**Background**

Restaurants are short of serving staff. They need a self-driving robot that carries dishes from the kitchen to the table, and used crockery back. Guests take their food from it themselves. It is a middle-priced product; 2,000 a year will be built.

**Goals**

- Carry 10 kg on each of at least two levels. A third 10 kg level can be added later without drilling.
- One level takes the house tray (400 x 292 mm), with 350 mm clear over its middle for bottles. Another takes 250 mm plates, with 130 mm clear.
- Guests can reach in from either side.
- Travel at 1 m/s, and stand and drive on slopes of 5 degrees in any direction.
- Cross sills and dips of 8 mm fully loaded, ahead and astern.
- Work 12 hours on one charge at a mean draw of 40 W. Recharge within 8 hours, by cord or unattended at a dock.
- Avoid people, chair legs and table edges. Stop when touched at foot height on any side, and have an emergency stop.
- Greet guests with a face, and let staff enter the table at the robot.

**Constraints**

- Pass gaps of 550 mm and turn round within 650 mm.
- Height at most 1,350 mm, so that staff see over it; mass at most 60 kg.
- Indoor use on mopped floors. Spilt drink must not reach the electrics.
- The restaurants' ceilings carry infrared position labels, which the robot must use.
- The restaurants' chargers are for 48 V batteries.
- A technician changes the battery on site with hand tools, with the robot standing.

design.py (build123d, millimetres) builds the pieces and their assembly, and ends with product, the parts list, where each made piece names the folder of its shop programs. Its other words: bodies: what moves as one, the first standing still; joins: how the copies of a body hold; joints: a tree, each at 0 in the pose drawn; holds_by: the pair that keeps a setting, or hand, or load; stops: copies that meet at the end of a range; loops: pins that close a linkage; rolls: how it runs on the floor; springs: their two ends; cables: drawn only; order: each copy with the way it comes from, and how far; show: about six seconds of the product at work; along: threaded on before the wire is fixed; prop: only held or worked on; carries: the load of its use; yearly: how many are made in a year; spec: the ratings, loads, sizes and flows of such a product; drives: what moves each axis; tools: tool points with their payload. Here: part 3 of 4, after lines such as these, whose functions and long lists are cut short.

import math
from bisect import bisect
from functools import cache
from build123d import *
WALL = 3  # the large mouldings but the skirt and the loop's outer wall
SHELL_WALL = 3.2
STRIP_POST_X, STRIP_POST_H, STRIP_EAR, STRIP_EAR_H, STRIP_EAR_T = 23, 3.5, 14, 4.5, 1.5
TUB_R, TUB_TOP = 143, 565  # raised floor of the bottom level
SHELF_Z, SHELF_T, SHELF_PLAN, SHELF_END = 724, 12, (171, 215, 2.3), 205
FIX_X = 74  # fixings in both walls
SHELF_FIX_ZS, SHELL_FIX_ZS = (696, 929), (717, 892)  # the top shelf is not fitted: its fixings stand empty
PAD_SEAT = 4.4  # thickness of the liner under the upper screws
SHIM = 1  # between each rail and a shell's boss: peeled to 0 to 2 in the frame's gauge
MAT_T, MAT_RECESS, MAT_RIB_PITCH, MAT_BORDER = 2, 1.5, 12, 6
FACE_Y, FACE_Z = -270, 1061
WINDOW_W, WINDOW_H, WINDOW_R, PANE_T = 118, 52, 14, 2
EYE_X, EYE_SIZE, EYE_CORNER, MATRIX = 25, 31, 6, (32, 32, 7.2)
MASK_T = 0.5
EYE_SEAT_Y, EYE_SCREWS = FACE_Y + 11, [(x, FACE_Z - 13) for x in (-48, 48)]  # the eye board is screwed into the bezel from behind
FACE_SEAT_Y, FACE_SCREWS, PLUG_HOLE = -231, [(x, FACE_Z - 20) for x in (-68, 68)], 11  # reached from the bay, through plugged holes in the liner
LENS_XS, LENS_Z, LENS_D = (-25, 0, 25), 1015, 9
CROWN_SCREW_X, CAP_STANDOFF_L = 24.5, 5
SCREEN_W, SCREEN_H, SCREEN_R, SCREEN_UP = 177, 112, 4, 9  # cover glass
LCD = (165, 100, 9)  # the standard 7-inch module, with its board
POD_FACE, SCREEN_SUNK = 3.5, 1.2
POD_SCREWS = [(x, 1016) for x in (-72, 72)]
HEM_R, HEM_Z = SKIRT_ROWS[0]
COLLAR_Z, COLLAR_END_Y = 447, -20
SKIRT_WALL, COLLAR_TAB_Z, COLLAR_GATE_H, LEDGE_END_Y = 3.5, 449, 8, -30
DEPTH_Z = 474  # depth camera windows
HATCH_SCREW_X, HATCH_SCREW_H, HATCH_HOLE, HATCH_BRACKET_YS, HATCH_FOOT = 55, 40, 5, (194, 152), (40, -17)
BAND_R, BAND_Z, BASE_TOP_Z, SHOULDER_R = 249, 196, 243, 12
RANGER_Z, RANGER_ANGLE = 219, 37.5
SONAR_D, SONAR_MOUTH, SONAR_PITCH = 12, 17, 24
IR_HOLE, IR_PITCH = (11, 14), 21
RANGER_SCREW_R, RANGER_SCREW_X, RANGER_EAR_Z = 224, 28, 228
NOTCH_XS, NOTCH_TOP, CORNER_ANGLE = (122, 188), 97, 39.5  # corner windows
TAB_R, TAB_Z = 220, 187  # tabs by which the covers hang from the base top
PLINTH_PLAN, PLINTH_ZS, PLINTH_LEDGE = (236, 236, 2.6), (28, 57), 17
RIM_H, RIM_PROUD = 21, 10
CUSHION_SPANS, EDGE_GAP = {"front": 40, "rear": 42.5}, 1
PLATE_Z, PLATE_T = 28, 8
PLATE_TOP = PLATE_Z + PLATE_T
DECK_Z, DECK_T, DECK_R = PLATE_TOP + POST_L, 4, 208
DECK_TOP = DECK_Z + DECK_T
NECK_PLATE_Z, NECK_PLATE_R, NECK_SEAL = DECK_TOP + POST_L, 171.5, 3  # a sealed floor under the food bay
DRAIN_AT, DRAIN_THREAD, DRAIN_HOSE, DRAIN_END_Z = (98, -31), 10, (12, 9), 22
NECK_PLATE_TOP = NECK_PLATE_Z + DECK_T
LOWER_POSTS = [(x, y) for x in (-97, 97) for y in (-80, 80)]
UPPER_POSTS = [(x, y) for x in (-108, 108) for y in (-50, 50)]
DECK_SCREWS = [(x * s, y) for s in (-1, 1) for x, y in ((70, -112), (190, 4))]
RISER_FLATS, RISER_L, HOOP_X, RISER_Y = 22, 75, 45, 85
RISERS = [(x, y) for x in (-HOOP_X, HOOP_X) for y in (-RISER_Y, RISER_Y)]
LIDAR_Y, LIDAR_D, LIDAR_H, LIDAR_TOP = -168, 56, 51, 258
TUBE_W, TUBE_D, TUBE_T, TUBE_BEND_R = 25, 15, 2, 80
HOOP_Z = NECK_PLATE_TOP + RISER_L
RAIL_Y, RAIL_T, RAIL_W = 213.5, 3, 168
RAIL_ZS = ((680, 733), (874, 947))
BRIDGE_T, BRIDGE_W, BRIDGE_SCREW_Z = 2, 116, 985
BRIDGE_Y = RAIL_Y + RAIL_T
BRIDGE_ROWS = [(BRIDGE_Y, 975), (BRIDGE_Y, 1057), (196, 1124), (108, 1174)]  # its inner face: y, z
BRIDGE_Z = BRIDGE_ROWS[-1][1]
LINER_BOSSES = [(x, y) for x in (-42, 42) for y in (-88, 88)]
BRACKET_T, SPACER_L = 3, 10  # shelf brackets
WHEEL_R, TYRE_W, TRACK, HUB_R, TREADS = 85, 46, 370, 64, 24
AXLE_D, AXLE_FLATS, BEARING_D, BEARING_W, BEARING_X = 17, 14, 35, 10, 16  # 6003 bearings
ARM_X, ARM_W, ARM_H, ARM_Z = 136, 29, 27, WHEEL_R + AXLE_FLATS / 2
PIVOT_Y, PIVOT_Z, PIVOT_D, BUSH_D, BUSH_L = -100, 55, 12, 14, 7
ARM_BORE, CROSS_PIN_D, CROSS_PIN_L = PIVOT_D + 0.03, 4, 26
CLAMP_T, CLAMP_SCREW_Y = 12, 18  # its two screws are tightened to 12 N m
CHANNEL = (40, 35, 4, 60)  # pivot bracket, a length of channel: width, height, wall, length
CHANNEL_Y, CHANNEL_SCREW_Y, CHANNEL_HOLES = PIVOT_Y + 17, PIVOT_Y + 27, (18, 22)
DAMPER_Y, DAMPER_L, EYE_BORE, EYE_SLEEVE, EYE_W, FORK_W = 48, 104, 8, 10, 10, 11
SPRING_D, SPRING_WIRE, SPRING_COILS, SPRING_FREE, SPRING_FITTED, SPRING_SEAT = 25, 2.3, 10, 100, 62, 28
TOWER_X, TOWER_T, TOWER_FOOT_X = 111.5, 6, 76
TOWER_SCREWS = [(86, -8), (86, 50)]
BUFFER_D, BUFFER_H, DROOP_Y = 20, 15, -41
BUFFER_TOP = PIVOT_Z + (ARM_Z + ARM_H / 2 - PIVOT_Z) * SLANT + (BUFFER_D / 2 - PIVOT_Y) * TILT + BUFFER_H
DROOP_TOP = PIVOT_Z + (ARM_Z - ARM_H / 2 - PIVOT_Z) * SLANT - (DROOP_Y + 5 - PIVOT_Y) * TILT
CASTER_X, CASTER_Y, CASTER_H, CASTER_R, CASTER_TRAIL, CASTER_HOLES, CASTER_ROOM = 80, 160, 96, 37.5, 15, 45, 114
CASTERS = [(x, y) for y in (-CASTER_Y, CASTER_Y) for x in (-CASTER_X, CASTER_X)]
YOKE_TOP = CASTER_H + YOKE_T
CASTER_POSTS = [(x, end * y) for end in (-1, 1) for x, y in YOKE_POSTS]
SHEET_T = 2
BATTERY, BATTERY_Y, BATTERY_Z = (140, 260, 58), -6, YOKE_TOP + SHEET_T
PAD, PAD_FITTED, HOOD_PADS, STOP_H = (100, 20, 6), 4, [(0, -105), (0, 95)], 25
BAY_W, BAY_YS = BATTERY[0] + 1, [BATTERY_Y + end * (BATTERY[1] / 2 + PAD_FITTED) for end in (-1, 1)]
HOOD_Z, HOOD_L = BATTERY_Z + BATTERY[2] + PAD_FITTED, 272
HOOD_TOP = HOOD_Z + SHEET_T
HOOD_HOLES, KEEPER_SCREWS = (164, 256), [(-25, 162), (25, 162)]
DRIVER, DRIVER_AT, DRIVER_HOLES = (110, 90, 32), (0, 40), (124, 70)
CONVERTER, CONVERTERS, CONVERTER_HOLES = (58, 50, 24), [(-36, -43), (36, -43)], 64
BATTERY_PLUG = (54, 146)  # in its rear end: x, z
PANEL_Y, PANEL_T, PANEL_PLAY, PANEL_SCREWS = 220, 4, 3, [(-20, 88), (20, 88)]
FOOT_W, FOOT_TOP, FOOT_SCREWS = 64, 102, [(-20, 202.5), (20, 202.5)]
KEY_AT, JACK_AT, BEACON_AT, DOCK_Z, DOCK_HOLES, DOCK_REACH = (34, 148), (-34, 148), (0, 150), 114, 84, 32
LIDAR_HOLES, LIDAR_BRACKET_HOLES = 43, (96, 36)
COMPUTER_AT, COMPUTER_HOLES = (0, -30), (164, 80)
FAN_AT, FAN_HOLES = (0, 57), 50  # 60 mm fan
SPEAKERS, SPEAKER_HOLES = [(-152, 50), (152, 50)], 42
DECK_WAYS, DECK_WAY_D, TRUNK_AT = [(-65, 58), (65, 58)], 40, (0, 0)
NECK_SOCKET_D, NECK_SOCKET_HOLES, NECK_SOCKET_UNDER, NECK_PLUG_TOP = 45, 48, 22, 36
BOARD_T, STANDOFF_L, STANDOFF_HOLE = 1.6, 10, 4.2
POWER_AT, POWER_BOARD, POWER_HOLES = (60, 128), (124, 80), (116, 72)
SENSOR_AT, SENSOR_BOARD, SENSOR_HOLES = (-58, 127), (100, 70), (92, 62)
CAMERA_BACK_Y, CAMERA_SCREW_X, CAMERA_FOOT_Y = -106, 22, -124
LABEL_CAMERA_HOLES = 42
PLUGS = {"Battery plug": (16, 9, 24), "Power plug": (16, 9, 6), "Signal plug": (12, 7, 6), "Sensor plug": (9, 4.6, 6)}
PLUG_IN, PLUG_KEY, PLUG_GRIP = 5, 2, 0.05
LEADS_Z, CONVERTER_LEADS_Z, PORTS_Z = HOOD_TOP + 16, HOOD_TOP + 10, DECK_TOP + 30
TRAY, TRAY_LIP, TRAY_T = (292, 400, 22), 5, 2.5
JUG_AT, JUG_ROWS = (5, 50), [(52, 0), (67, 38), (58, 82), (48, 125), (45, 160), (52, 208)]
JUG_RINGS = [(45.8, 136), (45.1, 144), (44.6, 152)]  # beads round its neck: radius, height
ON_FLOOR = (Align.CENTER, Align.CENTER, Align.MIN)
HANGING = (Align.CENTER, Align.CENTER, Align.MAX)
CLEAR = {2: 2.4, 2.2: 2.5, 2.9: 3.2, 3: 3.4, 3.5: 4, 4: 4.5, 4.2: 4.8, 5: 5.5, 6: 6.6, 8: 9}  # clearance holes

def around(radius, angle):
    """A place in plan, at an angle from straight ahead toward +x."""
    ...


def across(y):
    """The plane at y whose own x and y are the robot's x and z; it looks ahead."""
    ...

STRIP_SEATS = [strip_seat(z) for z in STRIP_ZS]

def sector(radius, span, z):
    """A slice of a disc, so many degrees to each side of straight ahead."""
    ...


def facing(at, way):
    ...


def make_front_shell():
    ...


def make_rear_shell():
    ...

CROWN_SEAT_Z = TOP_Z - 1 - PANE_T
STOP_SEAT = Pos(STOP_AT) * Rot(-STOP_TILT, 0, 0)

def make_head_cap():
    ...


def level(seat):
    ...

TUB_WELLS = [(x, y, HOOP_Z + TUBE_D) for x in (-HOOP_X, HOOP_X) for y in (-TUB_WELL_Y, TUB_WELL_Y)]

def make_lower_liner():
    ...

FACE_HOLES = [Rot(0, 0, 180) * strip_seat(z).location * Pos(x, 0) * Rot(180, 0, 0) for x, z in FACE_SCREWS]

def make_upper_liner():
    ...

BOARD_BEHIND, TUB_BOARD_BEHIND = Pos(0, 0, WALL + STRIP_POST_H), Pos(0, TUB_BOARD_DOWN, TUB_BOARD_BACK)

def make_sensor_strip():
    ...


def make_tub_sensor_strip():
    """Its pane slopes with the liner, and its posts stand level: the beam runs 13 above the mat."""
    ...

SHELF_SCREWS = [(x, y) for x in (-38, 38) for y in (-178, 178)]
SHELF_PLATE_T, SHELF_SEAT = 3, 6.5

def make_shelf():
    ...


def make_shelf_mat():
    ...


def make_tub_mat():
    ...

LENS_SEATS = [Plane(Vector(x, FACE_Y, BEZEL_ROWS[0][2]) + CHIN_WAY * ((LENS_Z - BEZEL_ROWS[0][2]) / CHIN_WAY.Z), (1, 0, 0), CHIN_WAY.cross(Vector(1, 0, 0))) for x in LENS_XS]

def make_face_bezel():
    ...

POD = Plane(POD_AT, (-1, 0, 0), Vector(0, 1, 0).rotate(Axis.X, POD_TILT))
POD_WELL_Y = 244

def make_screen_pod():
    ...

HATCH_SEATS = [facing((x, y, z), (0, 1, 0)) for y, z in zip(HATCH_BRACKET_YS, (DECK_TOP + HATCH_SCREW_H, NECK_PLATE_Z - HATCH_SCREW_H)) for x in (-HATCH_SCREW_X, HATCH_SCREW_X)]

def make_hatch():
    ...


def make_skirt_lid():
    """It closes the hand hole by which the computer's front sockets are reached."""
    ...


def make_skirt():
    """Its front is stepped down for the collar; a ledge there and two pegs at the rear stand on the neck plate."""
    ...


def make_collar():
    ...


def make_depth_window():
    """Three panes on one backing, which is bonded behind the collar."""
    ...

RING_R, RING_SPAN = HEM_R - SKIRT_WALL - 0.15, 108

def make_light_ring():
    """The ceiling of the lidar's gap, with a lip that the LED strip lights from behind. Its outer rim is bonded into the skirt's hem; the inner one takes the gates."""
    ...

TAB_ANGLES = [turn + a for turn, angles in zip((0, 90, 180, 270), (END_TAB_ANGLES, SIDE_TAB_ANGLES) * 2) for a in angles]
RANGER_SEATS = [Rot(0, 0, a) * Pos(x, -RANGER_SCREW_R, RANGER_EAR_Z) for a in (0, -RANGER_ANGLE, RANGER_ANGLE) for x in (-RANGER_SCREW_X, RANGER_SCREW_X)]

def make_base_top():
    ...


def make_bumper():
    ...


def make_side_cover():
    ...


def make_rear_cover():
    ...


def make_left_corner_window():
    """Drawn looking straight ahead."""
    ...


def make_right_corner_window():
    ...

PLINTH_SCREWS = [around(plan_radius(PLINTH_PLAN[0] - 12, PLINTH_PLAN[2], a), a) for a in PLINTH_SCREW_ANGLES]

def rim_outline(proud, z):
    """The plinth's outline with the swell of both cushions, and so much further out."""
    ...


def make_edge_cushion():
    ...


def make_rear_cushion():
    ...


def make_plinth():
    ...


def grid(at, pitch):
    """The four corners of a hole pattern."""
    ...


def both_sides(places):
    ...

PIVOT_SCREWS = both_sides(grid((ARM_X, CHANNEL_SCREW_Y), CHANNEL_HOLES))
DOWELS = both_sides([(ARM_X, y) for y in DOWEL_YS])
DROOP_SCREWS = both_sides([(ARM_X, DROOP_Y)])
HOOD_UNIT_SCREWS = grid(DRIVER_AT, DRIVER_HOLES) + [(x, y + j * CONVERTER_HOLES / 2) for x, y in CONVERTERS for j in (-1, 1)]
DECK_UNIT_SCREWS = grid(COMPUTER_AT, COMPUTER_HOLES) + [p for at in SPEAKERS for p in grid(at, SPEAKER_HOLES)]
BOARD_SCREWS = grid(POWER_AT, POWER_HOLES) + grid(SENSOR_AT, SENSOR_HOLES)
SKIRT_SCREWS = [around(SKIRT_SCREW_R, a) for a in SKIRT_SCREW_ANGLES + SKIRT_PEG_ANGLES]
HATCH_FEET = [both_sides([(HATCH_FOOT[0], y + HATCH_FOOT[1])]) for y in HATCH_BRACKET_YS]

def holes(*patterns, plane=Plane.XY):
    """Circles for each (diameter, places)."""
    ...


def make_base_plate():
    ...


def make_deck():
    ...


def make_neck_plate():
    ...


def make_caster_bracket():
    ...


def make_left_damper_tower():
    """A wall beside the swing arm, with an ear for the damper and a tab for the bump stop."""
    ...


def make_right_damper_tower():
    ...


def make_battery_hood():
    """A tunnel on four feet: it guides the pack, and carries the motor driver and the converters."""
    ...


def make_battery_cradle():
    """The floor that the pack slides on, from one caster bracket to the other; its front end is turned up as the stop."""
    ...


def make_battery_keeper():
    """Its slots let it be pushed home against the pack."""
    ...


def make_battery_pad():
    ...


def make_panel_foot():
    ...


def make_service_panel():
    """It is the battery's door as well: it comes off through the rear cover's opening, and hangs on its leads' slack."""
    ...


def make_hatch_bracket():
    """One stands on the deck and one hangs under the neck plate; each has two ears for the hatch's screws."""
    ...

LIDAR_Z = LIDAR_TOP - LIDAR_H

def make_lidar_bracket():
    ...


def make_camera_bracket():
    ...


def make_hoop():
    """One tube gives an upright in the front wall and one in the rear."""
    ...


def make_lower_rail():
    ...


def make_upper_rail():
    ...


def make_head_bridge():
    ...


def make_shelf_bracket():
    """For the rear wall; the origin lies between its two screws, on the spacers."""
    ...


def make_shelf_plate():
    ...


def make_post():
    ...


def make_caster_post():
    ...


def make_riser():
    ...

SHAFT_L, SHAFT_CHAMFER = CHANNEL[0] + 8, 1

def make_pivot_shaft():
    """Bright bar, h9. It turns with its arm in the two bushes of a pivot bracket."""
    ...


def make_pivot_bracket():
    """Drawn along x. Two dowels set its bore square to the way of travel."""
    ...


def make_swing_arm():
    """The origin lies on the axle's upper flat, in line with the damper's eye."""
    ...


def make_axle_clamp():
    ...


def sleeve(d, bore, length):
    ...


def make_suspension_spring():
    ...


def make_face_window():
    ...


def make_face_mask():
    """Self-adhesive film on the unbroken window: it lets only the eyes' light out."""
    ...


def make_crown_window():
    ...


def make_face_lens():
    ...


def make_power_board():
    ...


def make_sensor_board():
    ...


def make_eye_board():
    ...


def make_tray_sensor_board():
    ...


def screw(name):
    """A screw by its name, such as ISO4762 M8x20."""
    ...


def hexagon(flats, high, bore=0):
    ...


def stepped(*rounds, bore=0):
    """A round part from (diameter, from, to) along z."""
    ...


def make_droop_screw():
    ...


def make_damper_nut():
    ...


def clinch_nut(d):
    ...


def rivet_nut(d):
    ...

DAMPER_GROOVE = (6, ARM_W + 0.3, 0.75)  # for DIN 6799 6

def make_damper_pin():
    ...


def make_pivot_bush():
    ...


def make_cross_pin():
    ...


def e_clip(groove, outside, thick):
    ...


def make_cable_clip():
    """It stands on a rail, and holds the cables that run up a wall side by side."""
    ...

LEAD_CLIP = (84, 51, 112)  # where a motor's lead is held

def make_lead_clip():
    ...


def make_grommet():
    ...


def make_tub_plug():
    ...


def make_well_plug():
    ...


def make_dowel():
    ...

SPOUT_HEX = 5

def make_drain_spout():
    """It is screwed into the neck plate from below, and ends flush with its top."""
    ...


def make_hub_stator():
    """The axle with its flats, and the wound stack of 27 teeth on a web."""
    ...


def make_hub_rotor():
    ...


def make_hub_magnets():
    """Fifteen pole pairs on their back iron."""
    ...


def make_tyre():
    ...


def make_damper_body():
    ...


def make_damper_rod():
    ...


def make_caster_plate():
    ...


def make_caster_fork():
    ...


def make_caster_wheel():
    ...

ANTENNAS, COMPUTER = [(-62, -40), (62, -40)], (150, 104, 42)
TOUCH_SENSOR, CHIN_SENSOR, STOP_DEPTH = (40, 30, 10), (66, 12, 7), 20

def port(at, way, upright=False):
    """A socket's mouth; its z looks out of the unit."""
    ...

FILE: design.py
PORTS = {
    "battery": {"supply": ("Battery plug", port((BATTERY_PLUG[0], BATTERY[1] / 2, BATTERY_PLUG[1] - BATTERY_Z), (0, 1, 0)))},
    "driver": {name: (kind, port((s * DRIVER[0] / 2, y, LEADS_Z - HOOD_TOP), (s, 0, 0), True)) for name, kind, s, y in (
        ("right motor", "Power plug", -1, 11), ("left motor", "Power plug", 1, 11), ("supply", "Power plug", 1, 22), ("run signal", "Signal plug", 1, 33), ("CAN", "Signal plug", -1, 22))},
    "converter": {name: ("Power plug", port((x, -CONVERTER[1] / 2, CONVERTER_LEADS_Z - HOOD_TOP), (0, -1, 0))) for name, x in (("in", 16), ("out", -16))},
    "computer": {
        **{name: ("Signal plug", port((x, s * COMPUTER[1] / 2, PORTS_Z - DECK_TOP), (0, s, 0), x < -50)) for name, s, x in (
            ("CAN", 1, -70), ("lidar", 1, -62), ("supply", 1, -53), ("sensor board", 1, -41),
            ("screen", -1, -28), ("chin sensor", -1, -8), ("depth camera", -1, 10), ("label camera", -1, 28))},
        **{name: ("Signal plug", port((s * COMPUTER[0] / 2, 26, PORTS_Z - DECK_TOP), (s, 0, 0))) for name, s in (("right speaker", -1), ("left speaker", 1))}},
    "lidar": {"USB": ("Signal plug", port((0, LIDAR_D / 2, 11), (0, 1, 0)))},
    "depth camera": {"USB": ("Signal plug", port((0, -5, 0), (0, 0, -1)))},
    "screen": {"link": ("Signal plug", port((14, -36, -LCD[2]), (0, 0, -1)))},
    "label camera": {"USB": ("Sensor plug", port((0, -16, 9), (0, -1, 0)))},
    "touch sensor": {"link": ("Sensor plug", port((-10, -TOUCH_SENSOR[1] / 2, 4), (0, -1, 0)))},
    "chin sensor": {"USB": ("Sensor plug", port((-7, 0, CHIN_SENSOR[2]), (0, 0, 1)))},
    "stop button": {"contacts": ("Sensor plug", port((11, 0, 4.5 - STOP_DEPTH), (1, 0, 0)))},
}


@cache
def lead_plug(kind, less=0):
    """Two bevelled corners key it."""
    with BuildPart() as plug:
        with BuildSketch(Plane.XY.offset(-PLUG_IN)) as section:
            Rectangle(*(side - less for side in PLUGS[kind][:2]))
            chamfer(section.vertices().group_by(Axis.X)[0], PLUG_KEY)
        extrude(amount=PLUG_IN + PLUGS[kind][2])
        chamfer(plug.edges().group_by(Axis.Z)[0], 0.4)
    return plug.part


def with_sockets(body, unit):
    with BuildPart() as part:
        add(body)
        add([at * lead_plug(kind, PLUG_GRIP) for kind, at in PORTS[unit].values()], mode=Mode.SUBTRACT)
    return part.part


def flanged_unit(body, flange, places, fins=0):
    """A case on a flange 4 thick, with holes for M4."""
    with BuildPart() as unit:
        with BuildSketch():
            RectangleRounded(*flange, 3)
            add(holes((CLEAR[4], places)), mode=Mode.SUBTRACT)
        extrude(amount=4)
        Box(*body, align=ON_FLOOR)
        if fins:
            with Locations((0, 0, body[2])), GridLocations(8, 1, fins, 1):
                Box(4, body[1], 8, mode=Mode.SUBTRACT)
    return unit.part


def make_motor_driver():
    return with_sockets(flanged_unit(DRIVER, (136, DRIVER[1]), grid((0, 0), DRIVER_HOLES), 11), "driver")


def make_converter():
    return with_sockets(flanged_unit(CONVERTER, (CONVERTER[0], CONVERTER_HOLES + 10), [(0, s * CONVERTER_HOLES / 2) for s in (-1, 1)], 6), "converter")


def make_computer():
    with BuildPart() as unit:
        add(flanged_unit(COMPUTER, (176, COMPUTER[1]), grid((0, 0), COMPUTER_HOLES), 12))
        with Locations(*((x, y, COMPUTER[2]) for x, y in ANTENNAS)):
            Cylinder(3.175, 6, align=ON_FLOOR)  # SMA sockets
    return with_sockets(unit.part, "computer")


def make_antenna():
    with BuildPart() as antenna:
        Cone(5, 3.5, 85, align=ON_FLOOR)
        Hole(3.175, 7)
    return antenna.part


def make_battery():
    with BuildPart() as pack:
        Box(*BATTERY, align=ON_FLOOR)
        fillet(pack.edges(), 4)
        with BuildSketch(Plane.XY.offset(BATTERY_PLUG[1] - BATTERY_Z)), Locations((-15, BATTERY[1] / 2)):  # its handle
            RectangleRounded(90, 52, 12)
            RectangleRounded(80, 42, 7, mode=Mode.SUBTRACT)
        extrude(amount=5, both=True)
    return with_sockets(pack.part, "battery")


def make_fan():
    with BuildPart() as fan:
        with BuildSketch():
            RectangleRounded(60, 60, 4)
            add(holes((56, [(0, 0)]), (CLEAR[4], grid((0, 0), FAN_HOLES))), mode=Mode.SUBTRACT)
            Circle(13)
            with PolarLocations(20, 7):
                Rectangle(19, 1.5, rotation=20)
        extrude(amount=15)
    return fan.part


def make_speaker():
    with BuildPart() as speaker:
        with BuildSketch():
            RectangleRounded(52, 52, 5)
            add(holes((CLEAR[4], grid((0, 0), SPEAKER_HOLES))), mode=Mode.SUBTRACT)
        extrude(amount=4)
        Cone(25, 15, 12, align=ON_FLOOR)
        Cylinder(16, 21, align=ON_FLOOR)
        Cone(22, 7, 8, align=ON_FLOOR, mode=Mode.SUBTRACT)
    return speaker.part


def make_lidar():
    with BuildPart() as lidar:
        with BuildSketch():
            RectangleRounded(LIDAR_D, LIDAR_D, 6)
        extrude(amount=28)
        Cylinder(LIDAR_D / 2 - 1, LIDAR_H, align=ON_FLOOR)
        extrude(holes((3, grid((0, 0), LIDAR_HOLES))), 6, mode=Mode.SUBTRACT)
    return with_sockets(lidar.part, "lidar")


def make_depth_camera():
    """It looks along +z, and is screwed on from behind."""
    with BuildPart() as camera:
        with BuildSketch():
            RectangleRounded(136, 30, 6)
        extrude(amount=28)
        extrude(holes((16, [(-42, 0), (0, 0), (42, 0)])), 32)
        extrude(holes((3, both_sides([(CAMERA_SCREW_X, 0)]))), 6, mode=Mode.SUBTRACT)
    return with_sockets(camera.part, "depth camera")


def ranger(pitch):
    """A range sensor that hangs by two ears and looks to -y."""
    with BuildPart() as sensor:
        with BuildSketch():
            SlotCenterToCenter(2 * RANGER_SCREW_X, 9)
            add(holes((CLEAR[3], both_sides([(RANGER_SCREW_X, 0)]))), mode=Mode.SUBTRACT)
        extrude(amount=-2)
        with Locations((0, -4)):
            Box(44, 24, 18, align=HANGING)
        extrude(holes((10, both_sides([(pitch / 2, RANGER_Z - RANGER_EAR_Z)])), plane=Plane.XZ), 19.5)
    return sensor.part


def make_label_camera():
    with BuildPart() as camera:
        with BuildSketch():
            RectangleRounded(34, 50, 4)
            add(holes((CLEAR[2], [(0, s * LABEL_CAMERA_HOLES / 2) for s in (-1, 1)])), mode=Mode.SUBTRACT)
        extrude(amount=3)
        add(stepped((32, 0, 16), (14, 16, 20)))
        with Locations((0, 0, 16)), PolarLocations(12, 8):
            Cylinder(2.5, 3, align=ON_FLOOR)  # infrared LEDs
    return with_sockets(camera.part, "label camera")


def make_eye_matrix():
    with BuildPart() as matrix:
        Box(*MATRIX[:2], MATRIX[2] - 0.2, align=ON_FLOOR)
        with GridLocations(4, 4, 8, 8):
            Cylinder(1.5, MATRIX[2], align=ON_FLOOR)
    return matrix.part


def block(*size):
    with BuildPart() as part:
        Box(*size, align=ON_FLOOR)
    return part.part


def make_dock_contacts():
    with BuildPart() as unit:
        with BuildSketch():
            RectangleRounded(DOCK_HOLES + 14, 26, 3)
            add(holes((CLEAR[4], both_sides([(DOCK_HOLES / 2, 0)]))), mode=Mode.SUBTRACT)
        extrude(amount=4)
        Box(72, 26, DOCK_REACH - 3, align=ON_FLOOR)
        with GridLocations(38, 1, 2, 1):
            Box(26, 18, DOCK_REACH, align=ON_FLOOR)
    return unit.part


def make_main_switch():
    with BuildPart() as switch:
        add(stepped((19, -26, 0), (23, 0, 4)))
        with Locations((0, 0, 4)):
            Box(2, 9, 16, mode=Mode.SUBTRACT)
    return switch.part


def make_charge_socket():
    with BuildPart() as socket:
        add(stepped((16, -14, 8), (19, 0, 2)))
        add(stepped((13, 0, 8)), mode=Mode.SUBTRACT)
        extrude(holes((2.4, both_sides([(3, 0)]))), 6)
    return socket.part


def make_dock_receiver():
    with BuildPart() as receiver:
        add(stepped((12, -14, 0), (16, 0, 26)))
        fillet(receiver.edges().sort_by(Axis.Z)[-1], 6)
    return receiver.part


def make_neck_socket():
    """Its gasketed flange closes the neck plate."""
    with BuildPart() as socket:
        with BuildSketch():
            RectangleRounded(60, 60, 5)
            add(holes((CLEAR[4], grid((0, 0), NECK_SOCKET_HOLES))), mode=Mode.SUBTRACT)
        extrude(amount=4)
        add(stepped((NECK_SOCKET_D, -NECK_SOCKET_UNDER, 18)))
    return socket.part


def make_neck_plug():
    with BuildPart() as plug:
        add(stepped((52, 6, 24), (42, 24, NECK_PLUG_TOP)))
        add(stepped((NECK_SOCKET_D, 6, 18)), mode=Mode.SUBTRACT)
    return plug.part


def make_touch_screen():
    with BuildPart() as screen:
        with BuildSketch():
            RectangleRounded(SCREEN_W, SCREEN_H, SCREEN_R)
        extrude(amount=1.1)
        Box(*LCD, align=HANGING)
    return with_sockets(screen.part, "screen")


def make_stop_button():
    with BuildPart() as button:
        add(stepped((22, -STOP_DEPTH, 0), (27, 0, 3), (16, 3, 9), (29, 9, 18)))
        fillet(button.edges().sort_by(Axis.Z)[-1], 4)
    return with_sockets(button.part, "stop button")


def make_led_strip():
    with BuildPart() as strip:
        extrude(sector(RING_R - 3, RING_SPAN - 3, 0), 2, dir=(0, 0, -1))
        Hole(RING_R - 8)
    return strip.part


def safety_edge(end):
    """The front (-1) or the rear (1) half of the rim: each is a switch of its own."""
    low = PLINTH_ZS[0]
    with BuildPart() as edge:
        loft([rim_outline(RIM_PROUD * proud, low + RIM_H * up) for proud, up in ((0.5, 0), (0.88, 0.18), (1, 0.5), (0.88, 0.82), (0.5, 1))])
        loft([rim_outline(0.1, z) for z in (low, low + RIM_H)], mode=Mode.SUBTRACT)
        split(bisect_by=Plane((0, end * EDGE_GAP / 2, 0), z_dir=(0, end, 0)))
    return edge.part


# ---- What it carries


def make_tray():
    w, length, high = TRAY
    with BuildPart() as tray:
        with BuildSketch(Plane.XY.offset(high)):
            RectangleRounded(w, length, 32)
        extrude(amount=-TRAY_T)
        for inset, floor, mode in ((0, 0, Mode.ADD), (6, TRAY_T, Mode.SUBTRACT)):
            for less, z in ((30, floor), (2 * TRAY_LIP, high)):
                with BuildSketch(Plane.XY.offset(z)):
                    RectangleRounded(w - less - inset, length - less - inset, 32 - (less + inset) / 2)
            loft(mode=mode)
    return tray.part


def jug_body(inset, floor):
    with BuildPart() as body:
        with BuildSketch(Plane.XZ):
            with BuildLine():
                side = Spline(*((r - inset, max(z, floor)) for r, z in JUG_ROWS))
                Polyline(side @ 0, (0, floor), (0, JUG_ROWS[-1][1]), side @ 1)
            make_face()
        revolve(axis=Axis.Z)
    return body.part


def make_jug():
    with BuildPart() as jug:
        add(jug_body(0, 0))
        with Locations((0, -54, 135)):
            Torus(42, 7, rotation=(0, 90, 0))
        for radius, z in JUG_RINGS:
            with Locations((0, 0, z)):
                Torus(radius, 2.5)
        add(jug_body(3, 6), mode=Mode.SUBTRACT)
    return jug.part


def make_drink():
    with BuildPart() as drink:
        add(jug_body(3.3, 6))
        split(bisect_by=Plane.XY.offset(118), keep=Keep.BOTTOM)
    return drink.part


# ---- Where the copies stand

UP, DOWN, AHEAD, ASTERN, LEFT, RIGHT = (0, 0, 1), (0, 0, -1), (0, -1, 0), (0, 1, 0), (1, 0, 0), (-1, 0, 0)
SIDES = {"right": -1, "left": 1}
ENDS = (Rot(0, 0, 180), Location())  # front and rear, for what is drawn at the rear
CASTER_NAMES = [f"{end} {side} caster" for end in ("front", "rear") for side in SIDES]


def above(places, z):
    return [Pos(x, y, z) for x, y in places]


def below(places, z):
    return [Pos(x, y, z) * Rot(180, 0, 0) for x, y in places]


def sideways(x, y, z, way=1):
    """A place on the right and one on the left, with z outward (1) or inward (-1)."""
    return [Plane((s * x, y, z), (0, s * way, 0), (s * way, 0, 0)).location for s in SIDES.values()]


def on_walls(x, y, z, way):
    """Two places in the front wall and two in the rear one."""
    return [end * facing((s * x, y, z), way) for end in ENDS for s in (-1, 1)]


def on_panel(x, z, out=0):
    return Plane((x, PANEL_Y + out, z), LEFT, ASTERN).location


HUBS = sideways(TRACK / 2, 0, WHEEL_R)
ARMS, DAMPERS = both_sides([(ARM_X, 0)]), both_sides([(ARM_X, DAMPER_Y)])
CLAMP_Z, DAMPER_TOP = WHEEL_R - AXLE_FLATS / 2 - CLAMP_T, ARM_Z + DAMPER_L
FORK_XS = (ARM_X - FORK_W / 2, ARM_X + FORK_W / 2)
END_PADS = [Plane((0, y, BATTERY_Z + STOP_H - 1 - PAD[1] / 2), LEFT, way).location for y, way in zip(BAY_YS, (ASTERN, AHEAD))]
BOARD_Z = DECK_Z + STANDOFF_L
EYE_BOARD_AT = Plane((0, EYE_SEAT_Y, FACE_Z), RIGHT, ASTERN).location
TRAY_BOARDS = [level(STRIP_SEATS[0]).location * TUB_BOARD_BEHIND, *(seat.location * BOARD_BEHIND for seat in STRIP_SEATS[1:])]
RANGERS = [Rot(0, 0, a) * Pos(0, -RANGER_SCREW_R, RANGER_EAR_Z) for a in (0, -RANGER_ANGLE, RANGER_ANGLE)]
CHIN = LENS_SEATS[1].location * Pos(-LENS_XS[1], 0, -2.5) * Rot(180, 0, 0)
BROW = [Vector(0, -y, z) for y, z in BRIDGE_ROWS[2:]]
TOUCH_AT = Plane((BROW[0] + BROW[1]) / 2, LEFT, Vector(LEFT).cross(BROW[1] - BROW[0])).offset(BRIDGE_T).location
MAT_TOP = SHELF_Z - MAT_RECESS + MAT_T + 1
JUG = Pos(*JUG_AT, MAT_TOP + TRAY_T) * Rot(0, 0, 55)
DEPTH_CAMERA = across(CAMERA_BACK_Y).location * Pos(0, DEPTH_Z)
SCREEN = Pos(0, -SCREEN_SUNK) * POD.location * Pos(0, SCREEN_UP)
LABEL_CAMERA = Pos(0, 0, BRIDGE_Z + BRIDGE_T)
UNITS = [("battery", "battery", Pos(0, BATTERY_Y, BATTERY_Z)), ("driver", "driver", Pos(*DRIVER_AT, HOOD_TOP)),
         ("5 V", "converter", Pos(*CONVERTERS[0], HOOD_TOP)), ("12 V", "converter", Pos(*CONVERTERS[1], HOOD_TOP)),
         ("computer", "computer", Pos(*COMPUTER_AT, DECK_TOP)), ("lidar", "lidar", Pos(0, LIDAR_Y, LIDAR_Z)), ("depth camera", "depth camera", DEPTH_CAMERA), ("screen", "screen", SCREEN),
         *((unit, unit, at) for unit, at in (("label camera", LABEL_CAMERA), ("touch sensor", TOUCH_AT), ("chin sensor", CHIN), ("stop button", STOP_SEAT)))]
PLUGGED = {plug: {(name, socket): place * at for name, unit, place in UNITS for socket, (kind, at) in PORTS[unit].items() if kind == plug} for plug in PLUGS}

# Screws: standard and places. The upper shell screws are in plain sight
SCREWS = {
    "Caster screw": ("ISO7380 M6x10", below([p for at in CASTERS for p in grid(at, CASTER_HOLES)], CASTER_H - 3)),
    "Caster bracket screw": ("ISO10642 M8x20", above(CASTER_POSTS, YOKE_TOP)),
    "Caster post screw": ("ISO7380 M8x20", below(CASTER_POSTS, PLATE_Z)),
    "Pivot bracket screw": ("ISO7380 M6x12", above(PIVOT_SCREWS, PLATE_TOP + CHANNEL[2])),
    "Tower screw": ("ISO7380 M6x12", above(both_sides(TOWER_SCREWS), PLATE_TOP + TOWER_T)),
    "Axle clamp screw": ("ISO4762 M8x25", below([(x, s * CLAMP_SCREW_Y) for x, _ in ARMS for s in (-1, 1)], CLAMP_Z)),
    "Damper screw": ("ISO4762 M8x50", sideways(FORK_XS[1] + 1.6, DAMPER_Y, DAMPER_TOP)),
    "Battery hood screw": ("ISO7380 M4x10", above(grid((0, 0), HOOD_HOLES), BATTERY_Z + SHEET_T)),
    "Battery keeper screw": ("ISO7380 M4x10", above(KEEPER_SCREWS, BATTERY_Z + SHEET_T)),
    "Driver screw": ("ISO7380 M4x8", above(HOOD_UNIT_SCREWS, HOOD_TOP + 4)),
    "Panel foot screw": ("ISO7380 M4x10", above(FOOT_SCREWS, PLATE_TOP + PANEL_T)),
    "Panel screw": ("ISO7380 M5x8", [on_panel(*at) for at in PANEL_SCREWS]),
    "Dock contact screw": ("ISO7380 M4x8", [on_panel(s * DOCK_HOLES / 2, DOCK_Z, 4) for s in (-1, 1)]),
    "Plinth screw": ("TAPPING 4.2x19", below(PLINTH_SCREWS, PLATE_Z)),
    "Base plate screw": ("ISO7380 M8x20", below(LOWER_POSTS, PLATE_Z)),
    "Deck screw": ("ISO7380 M8x16", above(LOWER_POSTS, DECK_TOP)),
    "Upper post screw": ("ISO7380 M8x16", below(UPPER_POSTS, DECK_Z)),

    "Neck plate screw": ("ISO7380 M8x16", above(UPPER_POSTS, NECK_PLATE_TOP)),
    "Riser screw": ("ISO7380 M8x16", below(RISERS, NECK_PLATE_Z)),
    "Neck socket screw": ("ISO7380 M4x8", above(grid(TRUNK_AT, NECK_SOCKET_HOLES), NECK_PLATE_TOP + 4)),
    "Hoop screw": ("ISO7380 M8x16", above(RISERS, HOOP_Z + TUBE_T + 1.6)),
    "Lidar screw": ("ISO7380 M3x6", below(grid((0, LIDAR_Y), LIDAR_HOLES), LIDAR_Z - SHEET_T)),
    "Lidar bracket screw": ("ISO7380 M4x6", below(grid((0, LIDAR_Y), LIDAR_BRACKET_HOLES), DECK_Z - SHEET_T)),
    "Ranger screw": ("TAPPING 2.9x9.5", [seat * Pos(0, 0, -2) * Rot(180, 0, 0) for seat in RANGER_SEATS]),
    "Cover screw": ("TAPPING 4.2x19", below([around(TAB_R, a) for a in TAB_ANGLES], TAB_Z)),
    "Base top screw": ("ISO10642 M3x8", above(DECK_SCREWS, BASE_TOP_Z)),
    "Unit screw": ("ISO7380 M4x8", above(DECK_UNIT_SCREWS, DECK_TOP + 4)),
    "Fan screw": ("ISO7380 M4x20", above(grid(FAN_AT, FAN_HOLES), DECK_TOP + 15)),
    "Board screw": ("ISO7380 M3x6", above(BOARD_SCREWS, BOARD_Z + BOARD_T)),
    "Collar screw": ("ISO7380 M4x12", above(SKIRT_SCREWS[:2], COLLAR_TAB_Z + WALL)),
    "Skirt screw": ("ISO7380 M4x8", above(SKIRT_SCREWS[2:], COLLAR_Z)),
    "Hatch bracket screw": ("ISO7380 M4x8", above(HATCH_FEET[0], DECK_TOP + PANEL_T) + below(HATCH_FEET[1], NECK_PLATE_Z - PANEL_T)),
    "Hatch screw": ("ISO7380 M4x8", [seat * Pos(0, 0, WALL) for seat in HATCH_SEATS]),
    "Camera bracket screw": ("ISO7380 M4x6", above(both_sides([(CAMERA_SCREW_X, CAMERA_FOOT_Y)]), NECK_PLATE_TOP + SHEET_T)),
    "Depth camera screw": ("ISO7380 M3x6", [facing((s * CAMERA_SCREW_X, CAMERA_BACK_Y + SHEET_T, DEPTH_Z), ASTERN) for s in (-1, 1)]),
    "Tub screw": ("ISO7380 M4x12", [Pos(x, y, z + WALL + 0.8) for x, y, z in TUB_WELLS]),
    "Tray sensor screw": ("TAPPING 2.2x6.5", [at * Pos(s * STRIP_POST_X, 0, BOARD_T) for at in TRAY_BOARDS for s in (-1, 1)]),
    "Bridge screw": ("ISO7380 M4x6", on_walls(HOOP_X, BRIDGE_Y + BRIDGE_T, BRIDGE_SCREW_Z, ASTERN)),
    "Liner screw": ("TAPPING 3.5x9.5", above(LINER_BOSSES, BRIDGE_Z + BRIDGE_T)),
    "Label camera screw": ("ISO4762 M2x5", above([(0, s * LABEL_CAMERA_HOLES / 2) for s in (-1, 1)], BRIDGE_Z + BRIDGE_T + 3)),
    "Lower shell screw": ("TAPPING 4.2x19", on_walls(FIX_X, RAIL_Y, SHELL_FIX_ZS[0], AHEAD)),
    "Upper shell screw": ("TAPPING 4.2x19", on_walls(FIX_X, RAIL_Y - PAD_SEAT, SHELL_FIX_ZS[1], AHEAD)),
    "Cap screw": ("ISO7380 M3x6", above(both_sides([(CROWN_SCREW_X, 0)]), BRIDGE_Z + CAP_STANDOFF_L + 0.5)),
    "Eye board screw": ("TAPPING 2.9x9.5", [facing((x, EYE_SEAT_Y + BOARD_T, z), ASTERN) for x, z in EYE_SCREWS]),
    "Face screw": ("TAPPING 3.5x13", [facing((x, FACE_SEAT_Y, z), ASTERN) for x, z in FACE_SCREWS]),
    "Pod screw": ("TAPPING 3.5x19", [facing((x, POD_WELL_Y, z), ASTERN) for x, z in POD_SCREWS]),
    "Shelf bracket screw": ("ISO7380 M5x25", on_walls(FIX_X, RAIL_Y - SPACER_L - BRACKET_T, SHELF_FIX_ZS[0], AHEAD)),
    "Shelf screw": ("ISO7380 M5x16", above(SHELF_SCREWS, SHELF_Z - SHELF_T + SHELF_SEAT + 1)),
}


def copies(piece, places):
    return [at * piece for at in places]


def screws(name):
    standard, places = SCREWS[name]
    return copies(screw(standard), places)


if __name__ == "__main__":
    assembly = Compound(children=[
        Pos(0, 0, PLATE_Z) * make_base_plate(),  # Base plate-1
        *copies(make_caster_post(), above(CASTER_POSTS, PLATE_TOP)),  # Caster post
        *copies(make_caster_bracket(), [end * Pos(0, 0, CASTER_H) for end in ENDS]),  # Caster bracket
        *copies(make_caster_plate(), above(CASTERS, CASTER_H)),  # Caster plate
        *copies(make_caster_fork(), above(CASTERS, CASTER_H)),  # Caster fork
        *copies(make_caster_wheel(), [facing((x, y + CASTER_TRAIL, CASTER_R), LEFT) for x, y in CASTERS]),  # Caster wheel
        *copies(make_pivot_bracket(), [at * Rot(0, 0, 90) for at in above(both_sides([(ARM_X, CHANNEL_Y)]), PLATE_TOP)]),  # Pivot bracket
        *copies(make_dowel(), above(DOWELS, PLATE_Z)),  # Pivot dowel
        *copies(make_pivot_shaft(), [Pos(x, PIVOT_Y, PIVOT_Z) * Rot(0, 90, 0) for x, _ in ARMS]),  # Pivot shaft
        *copies(make_cross_pin(), [facing((x, PIVOT_Y - CROSS_PIN_L / 2, PIVOT_Z), ASTERN) for x, _ in ARMS]),  # Cross pin
        *copies(make_swing_arm(), above(ARMS, ARM_Z)),  # Swing arm
        *copies(make_pivot_bush(), [at for way in (1, -1) for at in sideways(ARM_X + way * (CHANNEL[0] / 2 - CHANNEL[2]), PIVOT_Y, PIVOT_Z, -way)]),  # Pivot bush
        *copies(make_axle_clamp(), above(ARMS, CLAMP_Z)),  # Axle clamp
        *copies(make_hub_stator(), HUBS),  # Hub stator
        *copies(make_hub_rotor(), HUBS),  # Hub rotor
        *copies(make_hub_magnets(), HUBS),  # Hub magnet ring
        *copies(sleeve(BEARING_D, AXLE_D, BEARING_W), [at * Pos(0, 0, s * BEARING_X - BEARING_W / 2) for s in (-1, 1) for at in HUBS]),  # Hub bearing
        *copies(sleeve(28, AXLE_D, 4), [at * Pos(0, 0, -TYRE_W / 2 - 3) for at in HUBS]),  # Hub lip seal
        *copies(sleeve(62, 24, 4), [at * Pos(0, 0, 2) for at in HUBS]),  # Hub encoder
        *copies(make_tyre(), HUBS),  # Tyre
        Location() * make_right_damper_tower(),  # Right damper tower-1
        Location() * make_left_damper_tower(),  # Left damper tower-1
        *copies(make_damper_body(), above(DAMPERS, ARM_Z)),  # Damper body
        *copies(make_damper_rod(), above(DAMPERS, DAMPER_TOP)),  # Damper rod
        *copies(make_suspension_spring(), above(DAMPERS, ARM_Z + SPRING_SEAT)),  # Suspension spring
        *copies(sleeve(28, 18, 6), below(DAMPERS, ARM_Z + SPRING_SEAT)),  # Preload nut
        *copies(make_damper_pin(), sideways(ARM_X + ARM_W / 2, DAMPER_Y, ARM_Z, -1)),  # Damper pin
        *copies(e_clip(DAMPER_GROOVE[0], 12, 0.7), sideways(ARM_X + ARM_W / 2 - DAMPER_GROOVE[1], DAMPER_Y, ARM_Z, -1)),  # Damper clip
        *copies(sleeve(16, 8.4, FORK_XS[0] - TOWER_X), sideways(TOWER_X, DAMPER_Y, DAMPER_TOP)),  # Damper spacer
        *copies(sleeve(EYE_SLEEVE, 8.1, FORK_W), sideways(FORK_XS[0], DAMPER_Y, DAMPER_TOP)),  # Damper sleeve
        *copies(sleeve(16, 8.4, 1.6), sideways(FORK_XS[1], DAMPER_Y, DAMPER_TOP)),  # Damper washer
        *copies(make_damper_nut(), sideways(TOWER_X - TOWER_T, DAMPER_Y, DAMPER_TOP, -1)),  # Damper nut
        *copies(make_lead_clip(), sideways(TOWER_X - TOWER_T, *LEAD_CLIP[1:], -1)),  # Motor lead clip
        *copies(stepped((BUFFER_D, -BUFFER_H, 0), (6, 0, 6)), above(ARMS, BUFFER_TOP)),  # Bump stop
        *copies(make_droop_screw(), above(DROOP_SCREWS, DROOP_TOP - 4)),  # Droop screw
        *copies(hexagon(10, 5.2, 6), above(DROOP_SCREWS, PLATE_TOP)),  # Droop lock nut
        Pos(0, 0, HOOD_Z) * make_battery_hood(),  # Battery hood-1
        Pos(0, 0, YOKE_TOP) * make_battery_cradle(),  # Battery cradle-1
        Pos(0, 0, BATTERY_Z) * make_battery_keeper(),  # Battery keeper-1
        *copies(make_battery_pad(), END_PADS + below(HOOD_PADS, HOOD_Z)),  # Battery pad
        Pos(0, BATTERY_Y, BATTERY_Z) * make_battery(),  # Battery-1
        *copies(clinch_nut(4), below(HOOD_UNIT_SCREWS, HOOD_Z)),  # Hood nut
        Pos(*DRIVER_AT, HOOD_TOP) * make_motor_driver(),  # Motor driver-1
        Pos(*CONVERTERS[0], HOOD_TOP) * make_converter(),  # Converter 5 V-1
        Pos(*CONVERTERS[1], HOOD_TOP) * make_converter(),  # Converter 12 V-1
        Location() * make_panel_foot(),  # Panel foot-1
        across(PANEL_Y).location * make_service_panel(),  # Service panel-1
        on_panel(*KEY_AT) * make_main_switch(),  # Main switch-1
        on_panel(*KEY_AT, -PANEL_T - 3) * hexagon(22, 3, 19),  # Main switch nut-1
        on_panel(*JACK_AT) * make_charge_socket(),  # Charge socket-1
        on_panel(*JACK_AT, -PANEL_T - 3) * hexagon(19, 3, 16),  # Charge socket nut-1
        on_panel(0, DOCK_Z) * make_dock_contacts(),  # Dock contacts-1
        on_panel(*BEACON_AT) * make_dock_receiver(),  # Dock receiver-1
        on_panel(*BEACON_AT, -PANEL_T - 3) * hexagon(17, 3, 12),  # Dock receiver nut-1
        *copies(make_post(), above(LOWER_POSTS, PLATE_TOP) + above(UPPER_POSTS, DECK_TOP)),  # Post
        Pos(0, 0, DECK_Z) * make_deck(),  # Deck-1
        *copies(make_grommet(), above(DECK_WAYS, DECK_Z)),  # Grommet
        *copies(sleeve(STANDOFF_HOLE, 3, STANDOFF_L), above(BOARD_SCREWS, DECK_Z)),  # Board standoff
        Pos(*POWER_AT, BOARD_Z) * make_power_board(),  # Power board-1
        Pos(*SENSOR_AT, BOARD_Z) * make_sensor_board(),  # Sensor board-1
        Pos(*COMPUTER_AT, DECK_TOP) * make_computer(),  # Computer-1
        *copies(make_antenna(), [Pos(*COMPUTER_AT) * at for at in above(ANTENNAS, DECK_TOP + COMPUTER[2])]),  # Antenna
        Pos(*FAN_AT, DECK_TOP) * make_fan(),  # Fan-1
        *copies(make_speaker(), above(SPEAKERS, DECK_TOP)),  # Speaker
        Pos(0, LIDAR_Y, LIDAR_Z - SHEET_T) * make_lidar_bracket(),  # Lidar bracket-1
        Pos(0, LIDAR_Y, LIDAR_Z) * make_lidar(),  # Lidar-1
        Pos(0, 0, NECK_PLATE_Z) * make_neck_plate(),  # Neck plate-1
        Pos(0, 0, NECK_PLATE_Z) * sleeve(2 * (NECK_PLATE_R + NECK_SEAL), 2 * NECK_PLATE_R, DECK_T),  # Neck seal-1
        Pos(*TRUNK_AT, NECK_PLATE_TOP) * make_neck_socket(),  # Neck socket-1
        Pos(*TRUNK_AT, NECK_PLATE_TOP) * make_neck_plug(),  # Neck plug-1
        Pos(*DRAIN_AT, NECK_PLATE_Z) * make_drain_spout(),  # Drain spout-1
        Pos(*DRAIN_AT, DRAIN_END_Z) * sleeve(*DRAIN_HOSE, NECK_PLATE_Z - SPOUT_HEX - DRAIN_END_Z),  # Drain hose-1
        *copies(make_hatch_bracket(), [Pos(0, HATCH_BRACKET_YS[0], DECK_TOP), Pos(0, HATCH_BRACKET_YS[1], NECK_PLATE_Z) * Rot(0, 180, 0)]),  # Hatch bracket
        Pos(0, CAMERA_FOOT_Y, NECK_PLATE_TOP) * make_camera_bracket(),  # Camera bracket-1
        DEPTH_CAMERA * make_depth_camera(),  # Depth camera-1
        *copies(make_riser(), above(RISERS, NECK_PLATE_TOP)),  # Riser
        *copies(make_hoop(), [Pos(-HOOP_X, 0), Pos(HOOP_X, 0)]),  # Hoop
        *copies(make_lower_rail(), ENDS),  # Lower rail
        *copies(make_upper_rail(), ENDS),  # Upper rail
        *copies(rivet_nut(4), [Pos(at) for at in TUB_WELLS]),  # Hoop rivet nut
        *copies(sleeve(16, 8.4, 1.6), above(RISERS, HOOP_Z + TUBE_T)),  # Hoop washer
        *copies(sleeve(12, 6, SHIM), [at for z in SHELL_FIX_ZS for at in on_walls(FIX_X, RAIL_Y + RAIL_T, z, ASTERN)]),  # Shell shim
        *copies(rivet_nut(5), [at for z in SHELF_FIX_ZS for at in on_walls(FIX_X, RAIL_Y, z, AHEAD)]),  # Rail rivet nut
        *copies(make_cable_clip(), [end * Plane((0, RAIL_Y + RAIL_T, low + 20), LEFT, ASTERN).location for low, _ in RAIL_ZS for end in ENDS]),  # Cable clip
        Location() * make_head_bridge(),  # Head bridge-1
        *copies(sleeve(STANDOFF_HOLE, 3, CAP_STANDOFF_L), above(both_sides([(CROWN_SCREW_X, 0)]), BRIDGE_Z)),  # Cap standoff
        *copies(sleeve(7, 3.2, 0.5), above(both_sides([(CROWN_SCREW_X, 0)]), BRIDGE_Z + CAP_STANDOFF_L)),  # Cap washer
        LABEL_CAMERA * make_label_camera(),  # Label camera-1
        TOUCH_AT * with_sockets(block(*TOUCH_SENSOR), "touch sensor"),  # Touch sensor-1
        TOUCH_AT * Pos(0, 0, TOUCH_SENSOR[2]) * block(30, 20, 9),  # Touch pad-1
        Location() * make_plinth(),  # Plinth-1
        Location() * make_edge_cushion(),  # Edge cushion-1
        Location() * make_rear_cushion(),  # Rear cushion-1
        Location() * safety_edge(-1),  # Safety edge-1
        Location() * safety_edge(1),  # Rear safety edge-1
        Location() * make_base_top(),  # Base top-1
        Location() * make_bumper(),  # Bumper-1
        *copies(make_side_cover(), [Rot(0, 0, 270), Rot(0, 0, 90)]),  # Side cover
        Rot(0, 0, 180) * make_rear_cover(),  # Rear cover-1
        Rot(0, 0, CORNER_ANGLE) * make_left_corner_window(),  # Left corner window-1
        Rot(0, 0, -CORNER_ANGLE) * make_right_corner_window(),  # Right corner window-1
        RANGERS[0] * ranger(SONAR_PITCH),  # Ultrasonic sensor-1
        *copies(ranger(IR_PITCH), RANGERS[1:]),  # Infrared sensor
        Location() * make_skirt(),  # Skirt-1
        Location() * make_skirt_lid(),  # Skirt lid-1
        Location() * make_hatch(),  # Hatch-1
        Location() * make_collar(),  # Collar-1
        Location() * make_depth_window(),  # Depth window-1
        Pos(0, 0, HEM_Z) * make_light_ring(),  # Light ring-1
        Pos(0, 0, HEM_Z) * make_led_strip(),  # LED strip-1
        Location() * make_lower_liner(),  # Lower liner-1
        Pos(0, 0, TUB_TOP - MAT_RECESS) * make_tub_plug(),  # Tub plug-1
        *copies(sleeve(9, 4.3, 0.8), [Pos(x, y, z + WALL) for x, y, z in TUB_WELLS]),  # Tub washer
        *copies(make_well_plug(), [Pos(x, y, TUB_TOP - MAT_RECESS) for x, y, _ in TUB_WELLS] + FACE_HOLES),  # Well plug
        Location() * make_upper_liner(),  # Upper liner-1
        level(STRIP_SEATS[0]).location * make_tub_sensor_strip(),  # Tub sensor strip-1
        *copies(make_sensor_strip(), [seat.location for seat in STRIP_SEATS[1:]]),  # Sensor strip
        *copies(make_tray_sensor_board(), TRAY_BOARDS),  # Tray sensor board
        Location() * make_front_shell(),  # Front shell-1
        Location() * make_rear_shell(),  # Rear shell-1
        Location() * make_head_cap(),  # Head cap-1
        Pos(0, 0, CROWN_SEAT_Z) * make_crown_window(),  # Crown window-1
        Location() * make_face_bezel(),  # Face bezel-1
        *copies(make_face_lens(), [seat.offset(-2.5).location for seat in LENS_SEATS]),  # Face lens
        CHIN * with_sockets(block(*CHIN_SENSOR), "chin sensor"),  # Chin depth sensor-1
        EYE_BOARD_AT * make_eye_board(),  # Eye board-1
        *copies(make_eye_matrix(), [EYE_BOARD_AT * at for at in below(both_sides([(EYE_X, 0)]), 0)]),  # Eye matrix
        across(FACE_Y + MASK_T).location * Pos(0, FACE_Z) * make_face_mask(),  # Face mask-1
        across(FACE_Y + MASK_T + PANE_T).location * Pos(0, FACE_Z) * make_face_window(),  # Face window-1
        Location() * make_screen_pod(),  # Screen pod-1
        SCREEN * make_touch_screen(),  # Touch screen-1
        STOP_SEAT * make_stop_button(),  # Emergency stop button-1
        STOP_SEAT * Pos(0, 0, -SHELL_WALL - 3) * sleeve(27, 22, 3),  # Stop button nut-1
        *copies(sleeve(8, 5.3, SPACER_L), on_walls(FIX_X, RAIL_Y, SHELF_FIX_ZS[0], AHEAD)),  # Shelf spacer
        *copies(make_shelf_bracket(), [end * Pos(0, RAIL_Y - SPACER_L, SHELF_FIX_ZS[0]) for end in ENDS]),  # Shelf bracket
        *copies(clinch_nut(5), below(SHELF_SCREWS, SHELF_Z - SHELF_T - BRACKET_T)),  # Shelf nut
        Pos(0, 0, SHELF_Z - SHELF_T) * make_shelf_plate(),  # Shelf plate-1
        Pos(0, 0, SHELF_Z - SHELF_T) * make_shelf(),  # Shelf-1
        *copies(sleeve(10, 5.3, 1), above(SHELF_SCREWS, SHELF_Z - SHELF_T + SHELF_SEAT)),  # Shelf washer
        Pos(0, 0, SHELF_Z - MAT_RECESS) * make_shelf_mat(),  # Shelf mat-1

        Pos(0, 0, TUB_TOP - MAT_RECESS) * make_tub_mat(),  # Tub mat-1
        Pos(0, 0, MAT_TOP) * make_tray(),  # Tray-1
        JUG * make_jug(),  # Jug-1
        JUG * make_drink(),  # Drink-1
        *copies(lead_plug("Power plug"), PLUGGED["Power plug"].values()),  # Power plug
        *copies(lead_plug("Signal plug"), PLUGGED["Signal plug"].values()),  # Signal plug
        *copies(lead_plug("Sensor plug"), PLUGGED["Sensor plug"].values()),  # Sensor plug
        *copies(lead_plug("Battery plug"), PLUGGED["Battery plug"].values()),  # Battery plug
        *screws("Caster screw"),  # Caster screw
        *screws("Caster bracket screw"),  # Caster bracket screw
        *screws("Caster post screw"),  # Caster post screw
        *screws("Pivot bracket screw"),  # Pivot bracket screw
        *screws("Tower screw"),  # Tower screw
        *screws("Axle clamp screw"),  # Axle clamp screw
        *screws("Damper screw"),  # Damper screw
        *screws("Battery hood screw"),  # Battery hood screw
        *screws("Battery keeper screw"),  # Battery keeper screw
        *screws("Driver screw"),  # Driver screw
        *screws("Panel foot screw"),  # Panel foot screw
        *screws("Panel screw"),  # Panel screw
        *screws("Dock contact screw"),  # Dock contact screw
        *screws("Plinth screw"),  # Plinth screw
        *screws("Base plate screw"),  # Base plate screw
        *screws("Deck screw"),  # Deck screw
        *screws("Upper post screw"),  # Upper post screw
        *screws("Neck plate screw"),  # Neck plate screw
        *screws("Riser screw"),  # Riser screw
        *screws("Neck socket screw"),  # Neck socket screw
        *screws("Hoop screw"),  # Hoop screw
        *screws("Lidar screw"),  # Lidar screw
        *screws("Lidar bracket screw"),  # Lidar bracket screw
        *screws("Ranger screw"),  # Ranger screw
        *screws("Cover screw"),  # Cover screw
        *screws("Base top screw"),  # Base top screw
        *screws("Unit screw"),  # Unit screw
        *screws("Fan screw"),  # Fan screw
        *screws("Board screw"),  # Board screw
        *screws("Collar screw"),  # Collar screw
        *screws("Skirt screw"),  # Skirt screw
        *screws("Hatch bracket screw"),  # Hatch bracket screw
        *screws("Hatch screw"),  # Hatch screw
        *screws("Camera bracket screw"),  # Camera bracket screw
        *screws("Depth camera screw"),  # Depth camera screw
        *screws("Tub screw"),  # Tub screw
        *screws("Tray sensor screw"),  # Tray sensor screw
        *screws("Bridge screw"),  # Bridge screw
        *screws("Liner screw"),  # Liner screw
        *screws("Label camera screw"),  # Label camera screw
        *screws("Lower shell screw"),  # Lower shell screw
        *screws("Upper shell screw"),  # Upper shell screw
        *screws("Cap screw"),  # Cap screw
        *screws("Eye board screw"),  # Eye board screw
        *screws("Face screw"),  # Face screw
        *screws("Pod screw"),  # Pod screw
        *screws("Shelf bracket screw"),  # Shelf bracket screw
        *screws("Shelf screw"),  # Shelf screw
    ])


# ---- The product


def made(material, finish, *names):
    return {name: {"folder": name.lower().replace(" ", "_"), "material": material, "finish": finish} for name in names}


def bought(what, finish, grams, material=None, threads=()):
    return {"bought": what, "finish": finish, "grams": grams, **({"material": material} if material else {}), **({"threads": list(threads)} if threads else {})}


def thread(male, d, pitch, start, end, at=(0, 0)):
    return {"male": male, "d": d, "pitch": pitch, "from": [*at, start], "to": [*at, end]}


def numbered(name, *numbers):
    return [f"{name}-{n}" for n in numbers or (1,)]


def put(name, way=None, travel=0, *numbers):
    names = name if isinstance(name, list) else numbered(name, *numbers)
    return {"put": names, **({"from": [round(v, 5) for v in way], "travel": travel} if way else {})}


def group(name, way, travel, *steps_aside):
    return [{"group": name, "steps": list(steps_aside)}, put([f"@{name}"], way, travel)]


def drive_in(name, *numbers):
    """Steps for these screws, each along its own axis."""
    standard, places = SCREWS[name]
    ways = {}
    for n in numbers or range(1, len(places) + 1):
        ways.setdefault(tuple(round(v, 5) for v in places[n - 1].z_axis.direction), []).append(n)
    return [put(name, way, float(standard.split("x")[-1]) + {"Lower shell screw": 10, "Shelf screw": 10, "Cap screw": 20, "Face screw": 35}.get(name, 2), *same) for way, same in ways.items()]


def plugs_of(*units):
    """The copy, its unit and its place, for each plug on these units."""
    return [(f"{kind}-{n}", unit, at) for kind, places in PLUGGED.items() for n, ((unit, _), at) in enumerate(places.items(), 1) if unit in units]


def plug_in(*units):
    return [put([copy], at.z_axis.direction, 2 * PLUG_IN) for copy, _, at in plugs_of(*units)]


def hub_turning(n):
    return [f"{name}-{n}" for name in ("Hub rotor", "Hub magnet ring", "Hub lip seal", "Tyre")] + numbered("Hub bearing", n, n + 2)


def caster_steps(n, end):
    casters = [put([f"Caster {part}-{k}" for part in ("plate", "fork", "wheel")], DOWN, 90) for k in (2 * n - 1, 2 * n)]
    return group(f"{end} casters", UP, 120, put("Caster bracket", None, 0, n), *casters, *drive_in("Caster screw", *range(8 * n - 7, 8 * n + 1)))


def arm_steps(n, side):
    outward, inward, feet = (SIDES[side], 0, 0), (-SIDES[side], 0, 0), range(4 * n - 3, 4 * n + 1)
    return [
        *group(f"{side} droop stop", UP, 45, put("Droop screw", None, 0, n), put("Droop lock nut", DOWN, 20, n)),
        put("Pivot dowel", UP, 15, 2 * n - 1, 2 * n),
        *group(f"{side} pivot", UP, 50, put("Pivot bracket", None, 0, n), put("Pivot bush", inward, 10, n), put("Pivot bush", outward, 10, n + 2)),
        *drive_in("Pivot bracket screw", *feet),
        *group(f"{side} suspension", UP, 220,
               put("Swing arm", None, 0, n),
               *group(f"{side} damper", UP, 40, put([f"Damper body-{n}", f"Damper rod-{n}"]), put("Suspension spring", DOWN, 110, n), put("Preload nut", DOWN, 45, n)),
               put("Damper pin", outward, 40, n), put("Damper clip", UP, 20, n)),
        put("Pivot shaft", outward, SHAFT_L, n), put("Cross pin", AHEAD, 30, n),
    ]


def drive_steps(n, side):
    outward, inward = (SIDES[side], 0, 0), (-SIDES[side], 0, 0)
    return [
        *group(f"{side} tower", UP, 200, put(f"{side.title()} damper tower"), put("Bump stop", DOWN, 10, n)),
        *drive_in("Tower screw", 2 * n - 1, 2 * n), put("Damper spacer", UP, 30, n), put("Damper sleeve", outward, 15, n), put("Damper washer", outward, 5, n),
        *drive_in("Damper screw", n), put("Damper nut", inward, 15, n), put("Motor lead clip", inward, 10, n),
        {"put": [f"Hub stator-{n}", f"Hub encoder-{n}", *hub_turning(n)], "from": DOWN, "travel": 150},
        put("Axle clamp", DOWN, 55, n), *drive_in("Axle clamp screw", 2 * n - 1, 2 * n),
    ]


def tray_sensor_steps(n):
    return [put("Tray sensor board", TRAY_BOARDS[n - 1].z_axis.direction, 50, n), *drive_in("Tray sensor screw", 2 * n - 1, 2 * n)]


ORDER = [
    put("Base plate"),
    *arm_steps(1, "right"), *arm_steps(2, "left"),
    *drive_steps(1, "right"), *drive_steps(2, "left"),
    put("Caster post", UP, 20, *range(1, 7)), *drive_in("Caster post screw"), put("Panel foot", UP, 20), *drive_in("Panel foot screw"),
    *caster_steps(1, "front"), *caster_steps(2, "rear"), *drive_in("Caster bracket screw"), put("Battery cradle", UP, 120), put("Battery pad", ASTERN, 10, 1),
    *group("battery hood", UP, 120, put("Battery hood"), put("Hood nut", DOWN, 10, *range(1, 9)), put("Battery pad", DOWN, 10, 3, 4)), *drive_in("Battery hood screw"),
    put(["Motor driver-1", "Converter 5 V-1", "Converter 12 V-1"], UP, 90), *drive_in("Driver screw"), *plug_in("driver", "5 V", "12 V"),
    *group("plinth", UP, 200, put("Plinth"), put("Edge cushion", AHEAD, 30), put("Rear cushion", ASTERN, 30), put("Safety edge", UP, 40), put("Rear safety edge", UP, 40)),
    *drive_in("Plinth screw"),
    put("Post", UP, 200, 1, 2, 3, 4), *drive_in("Base plate screw"),
    *group("deck", UP, 60,
           put("Deck"), put("Board standoff", DOWN, 15, *range(1, 9)), put("Grommet", UP, 10, 1, 2),
           put("Post", UP, 20, 5, 6, 7, 8), *drive_in("Upper post screw"),
           *group("lidar", DOWN, 40, put("Lidar bracket"), put("Lidar", UP, 40), *drive_in("Lidar screw")), *drive_in("Lidar bracket screw"), *plug_in("lidar")),
    *drive_in("Deck screw"),
    *group("base covers", UP, 400,
           put("Base top"), put(["Ultrasonic sensor-1", "Infrared sensor-1", "Infrared sensor-2"], DOWN, 50), *drive_in("Ranger screw"),
           *group("bumper", AHEAD, 60, put("Bumper"), put(["Left corner window-1", "Right corner window-1"], ASTERN, 150)),
           put("Side cover", RIGHT, 50, 1), put("Side cover", LEFT, 50, 2), put("Rear cover", ASTERN, 60), *drive_in("Cover screw")),
    *drive_in("Base top screw"),
    put(["Computer-1", "Fan-1", "Speaker-1", "Speaker-2", "Power board-1", "Sensor board-1"], UP, 210),
    *drive_in("Unit screw"), *drive_in("Fan screw"), *drive_in("Board screw"), put("Antenna", UP, 20, 1, 2), *plug_in("computer"),
    put("Hatch bracket", UP, 60, 1), *drive_in("Hatch bracket screw", 1, 2),
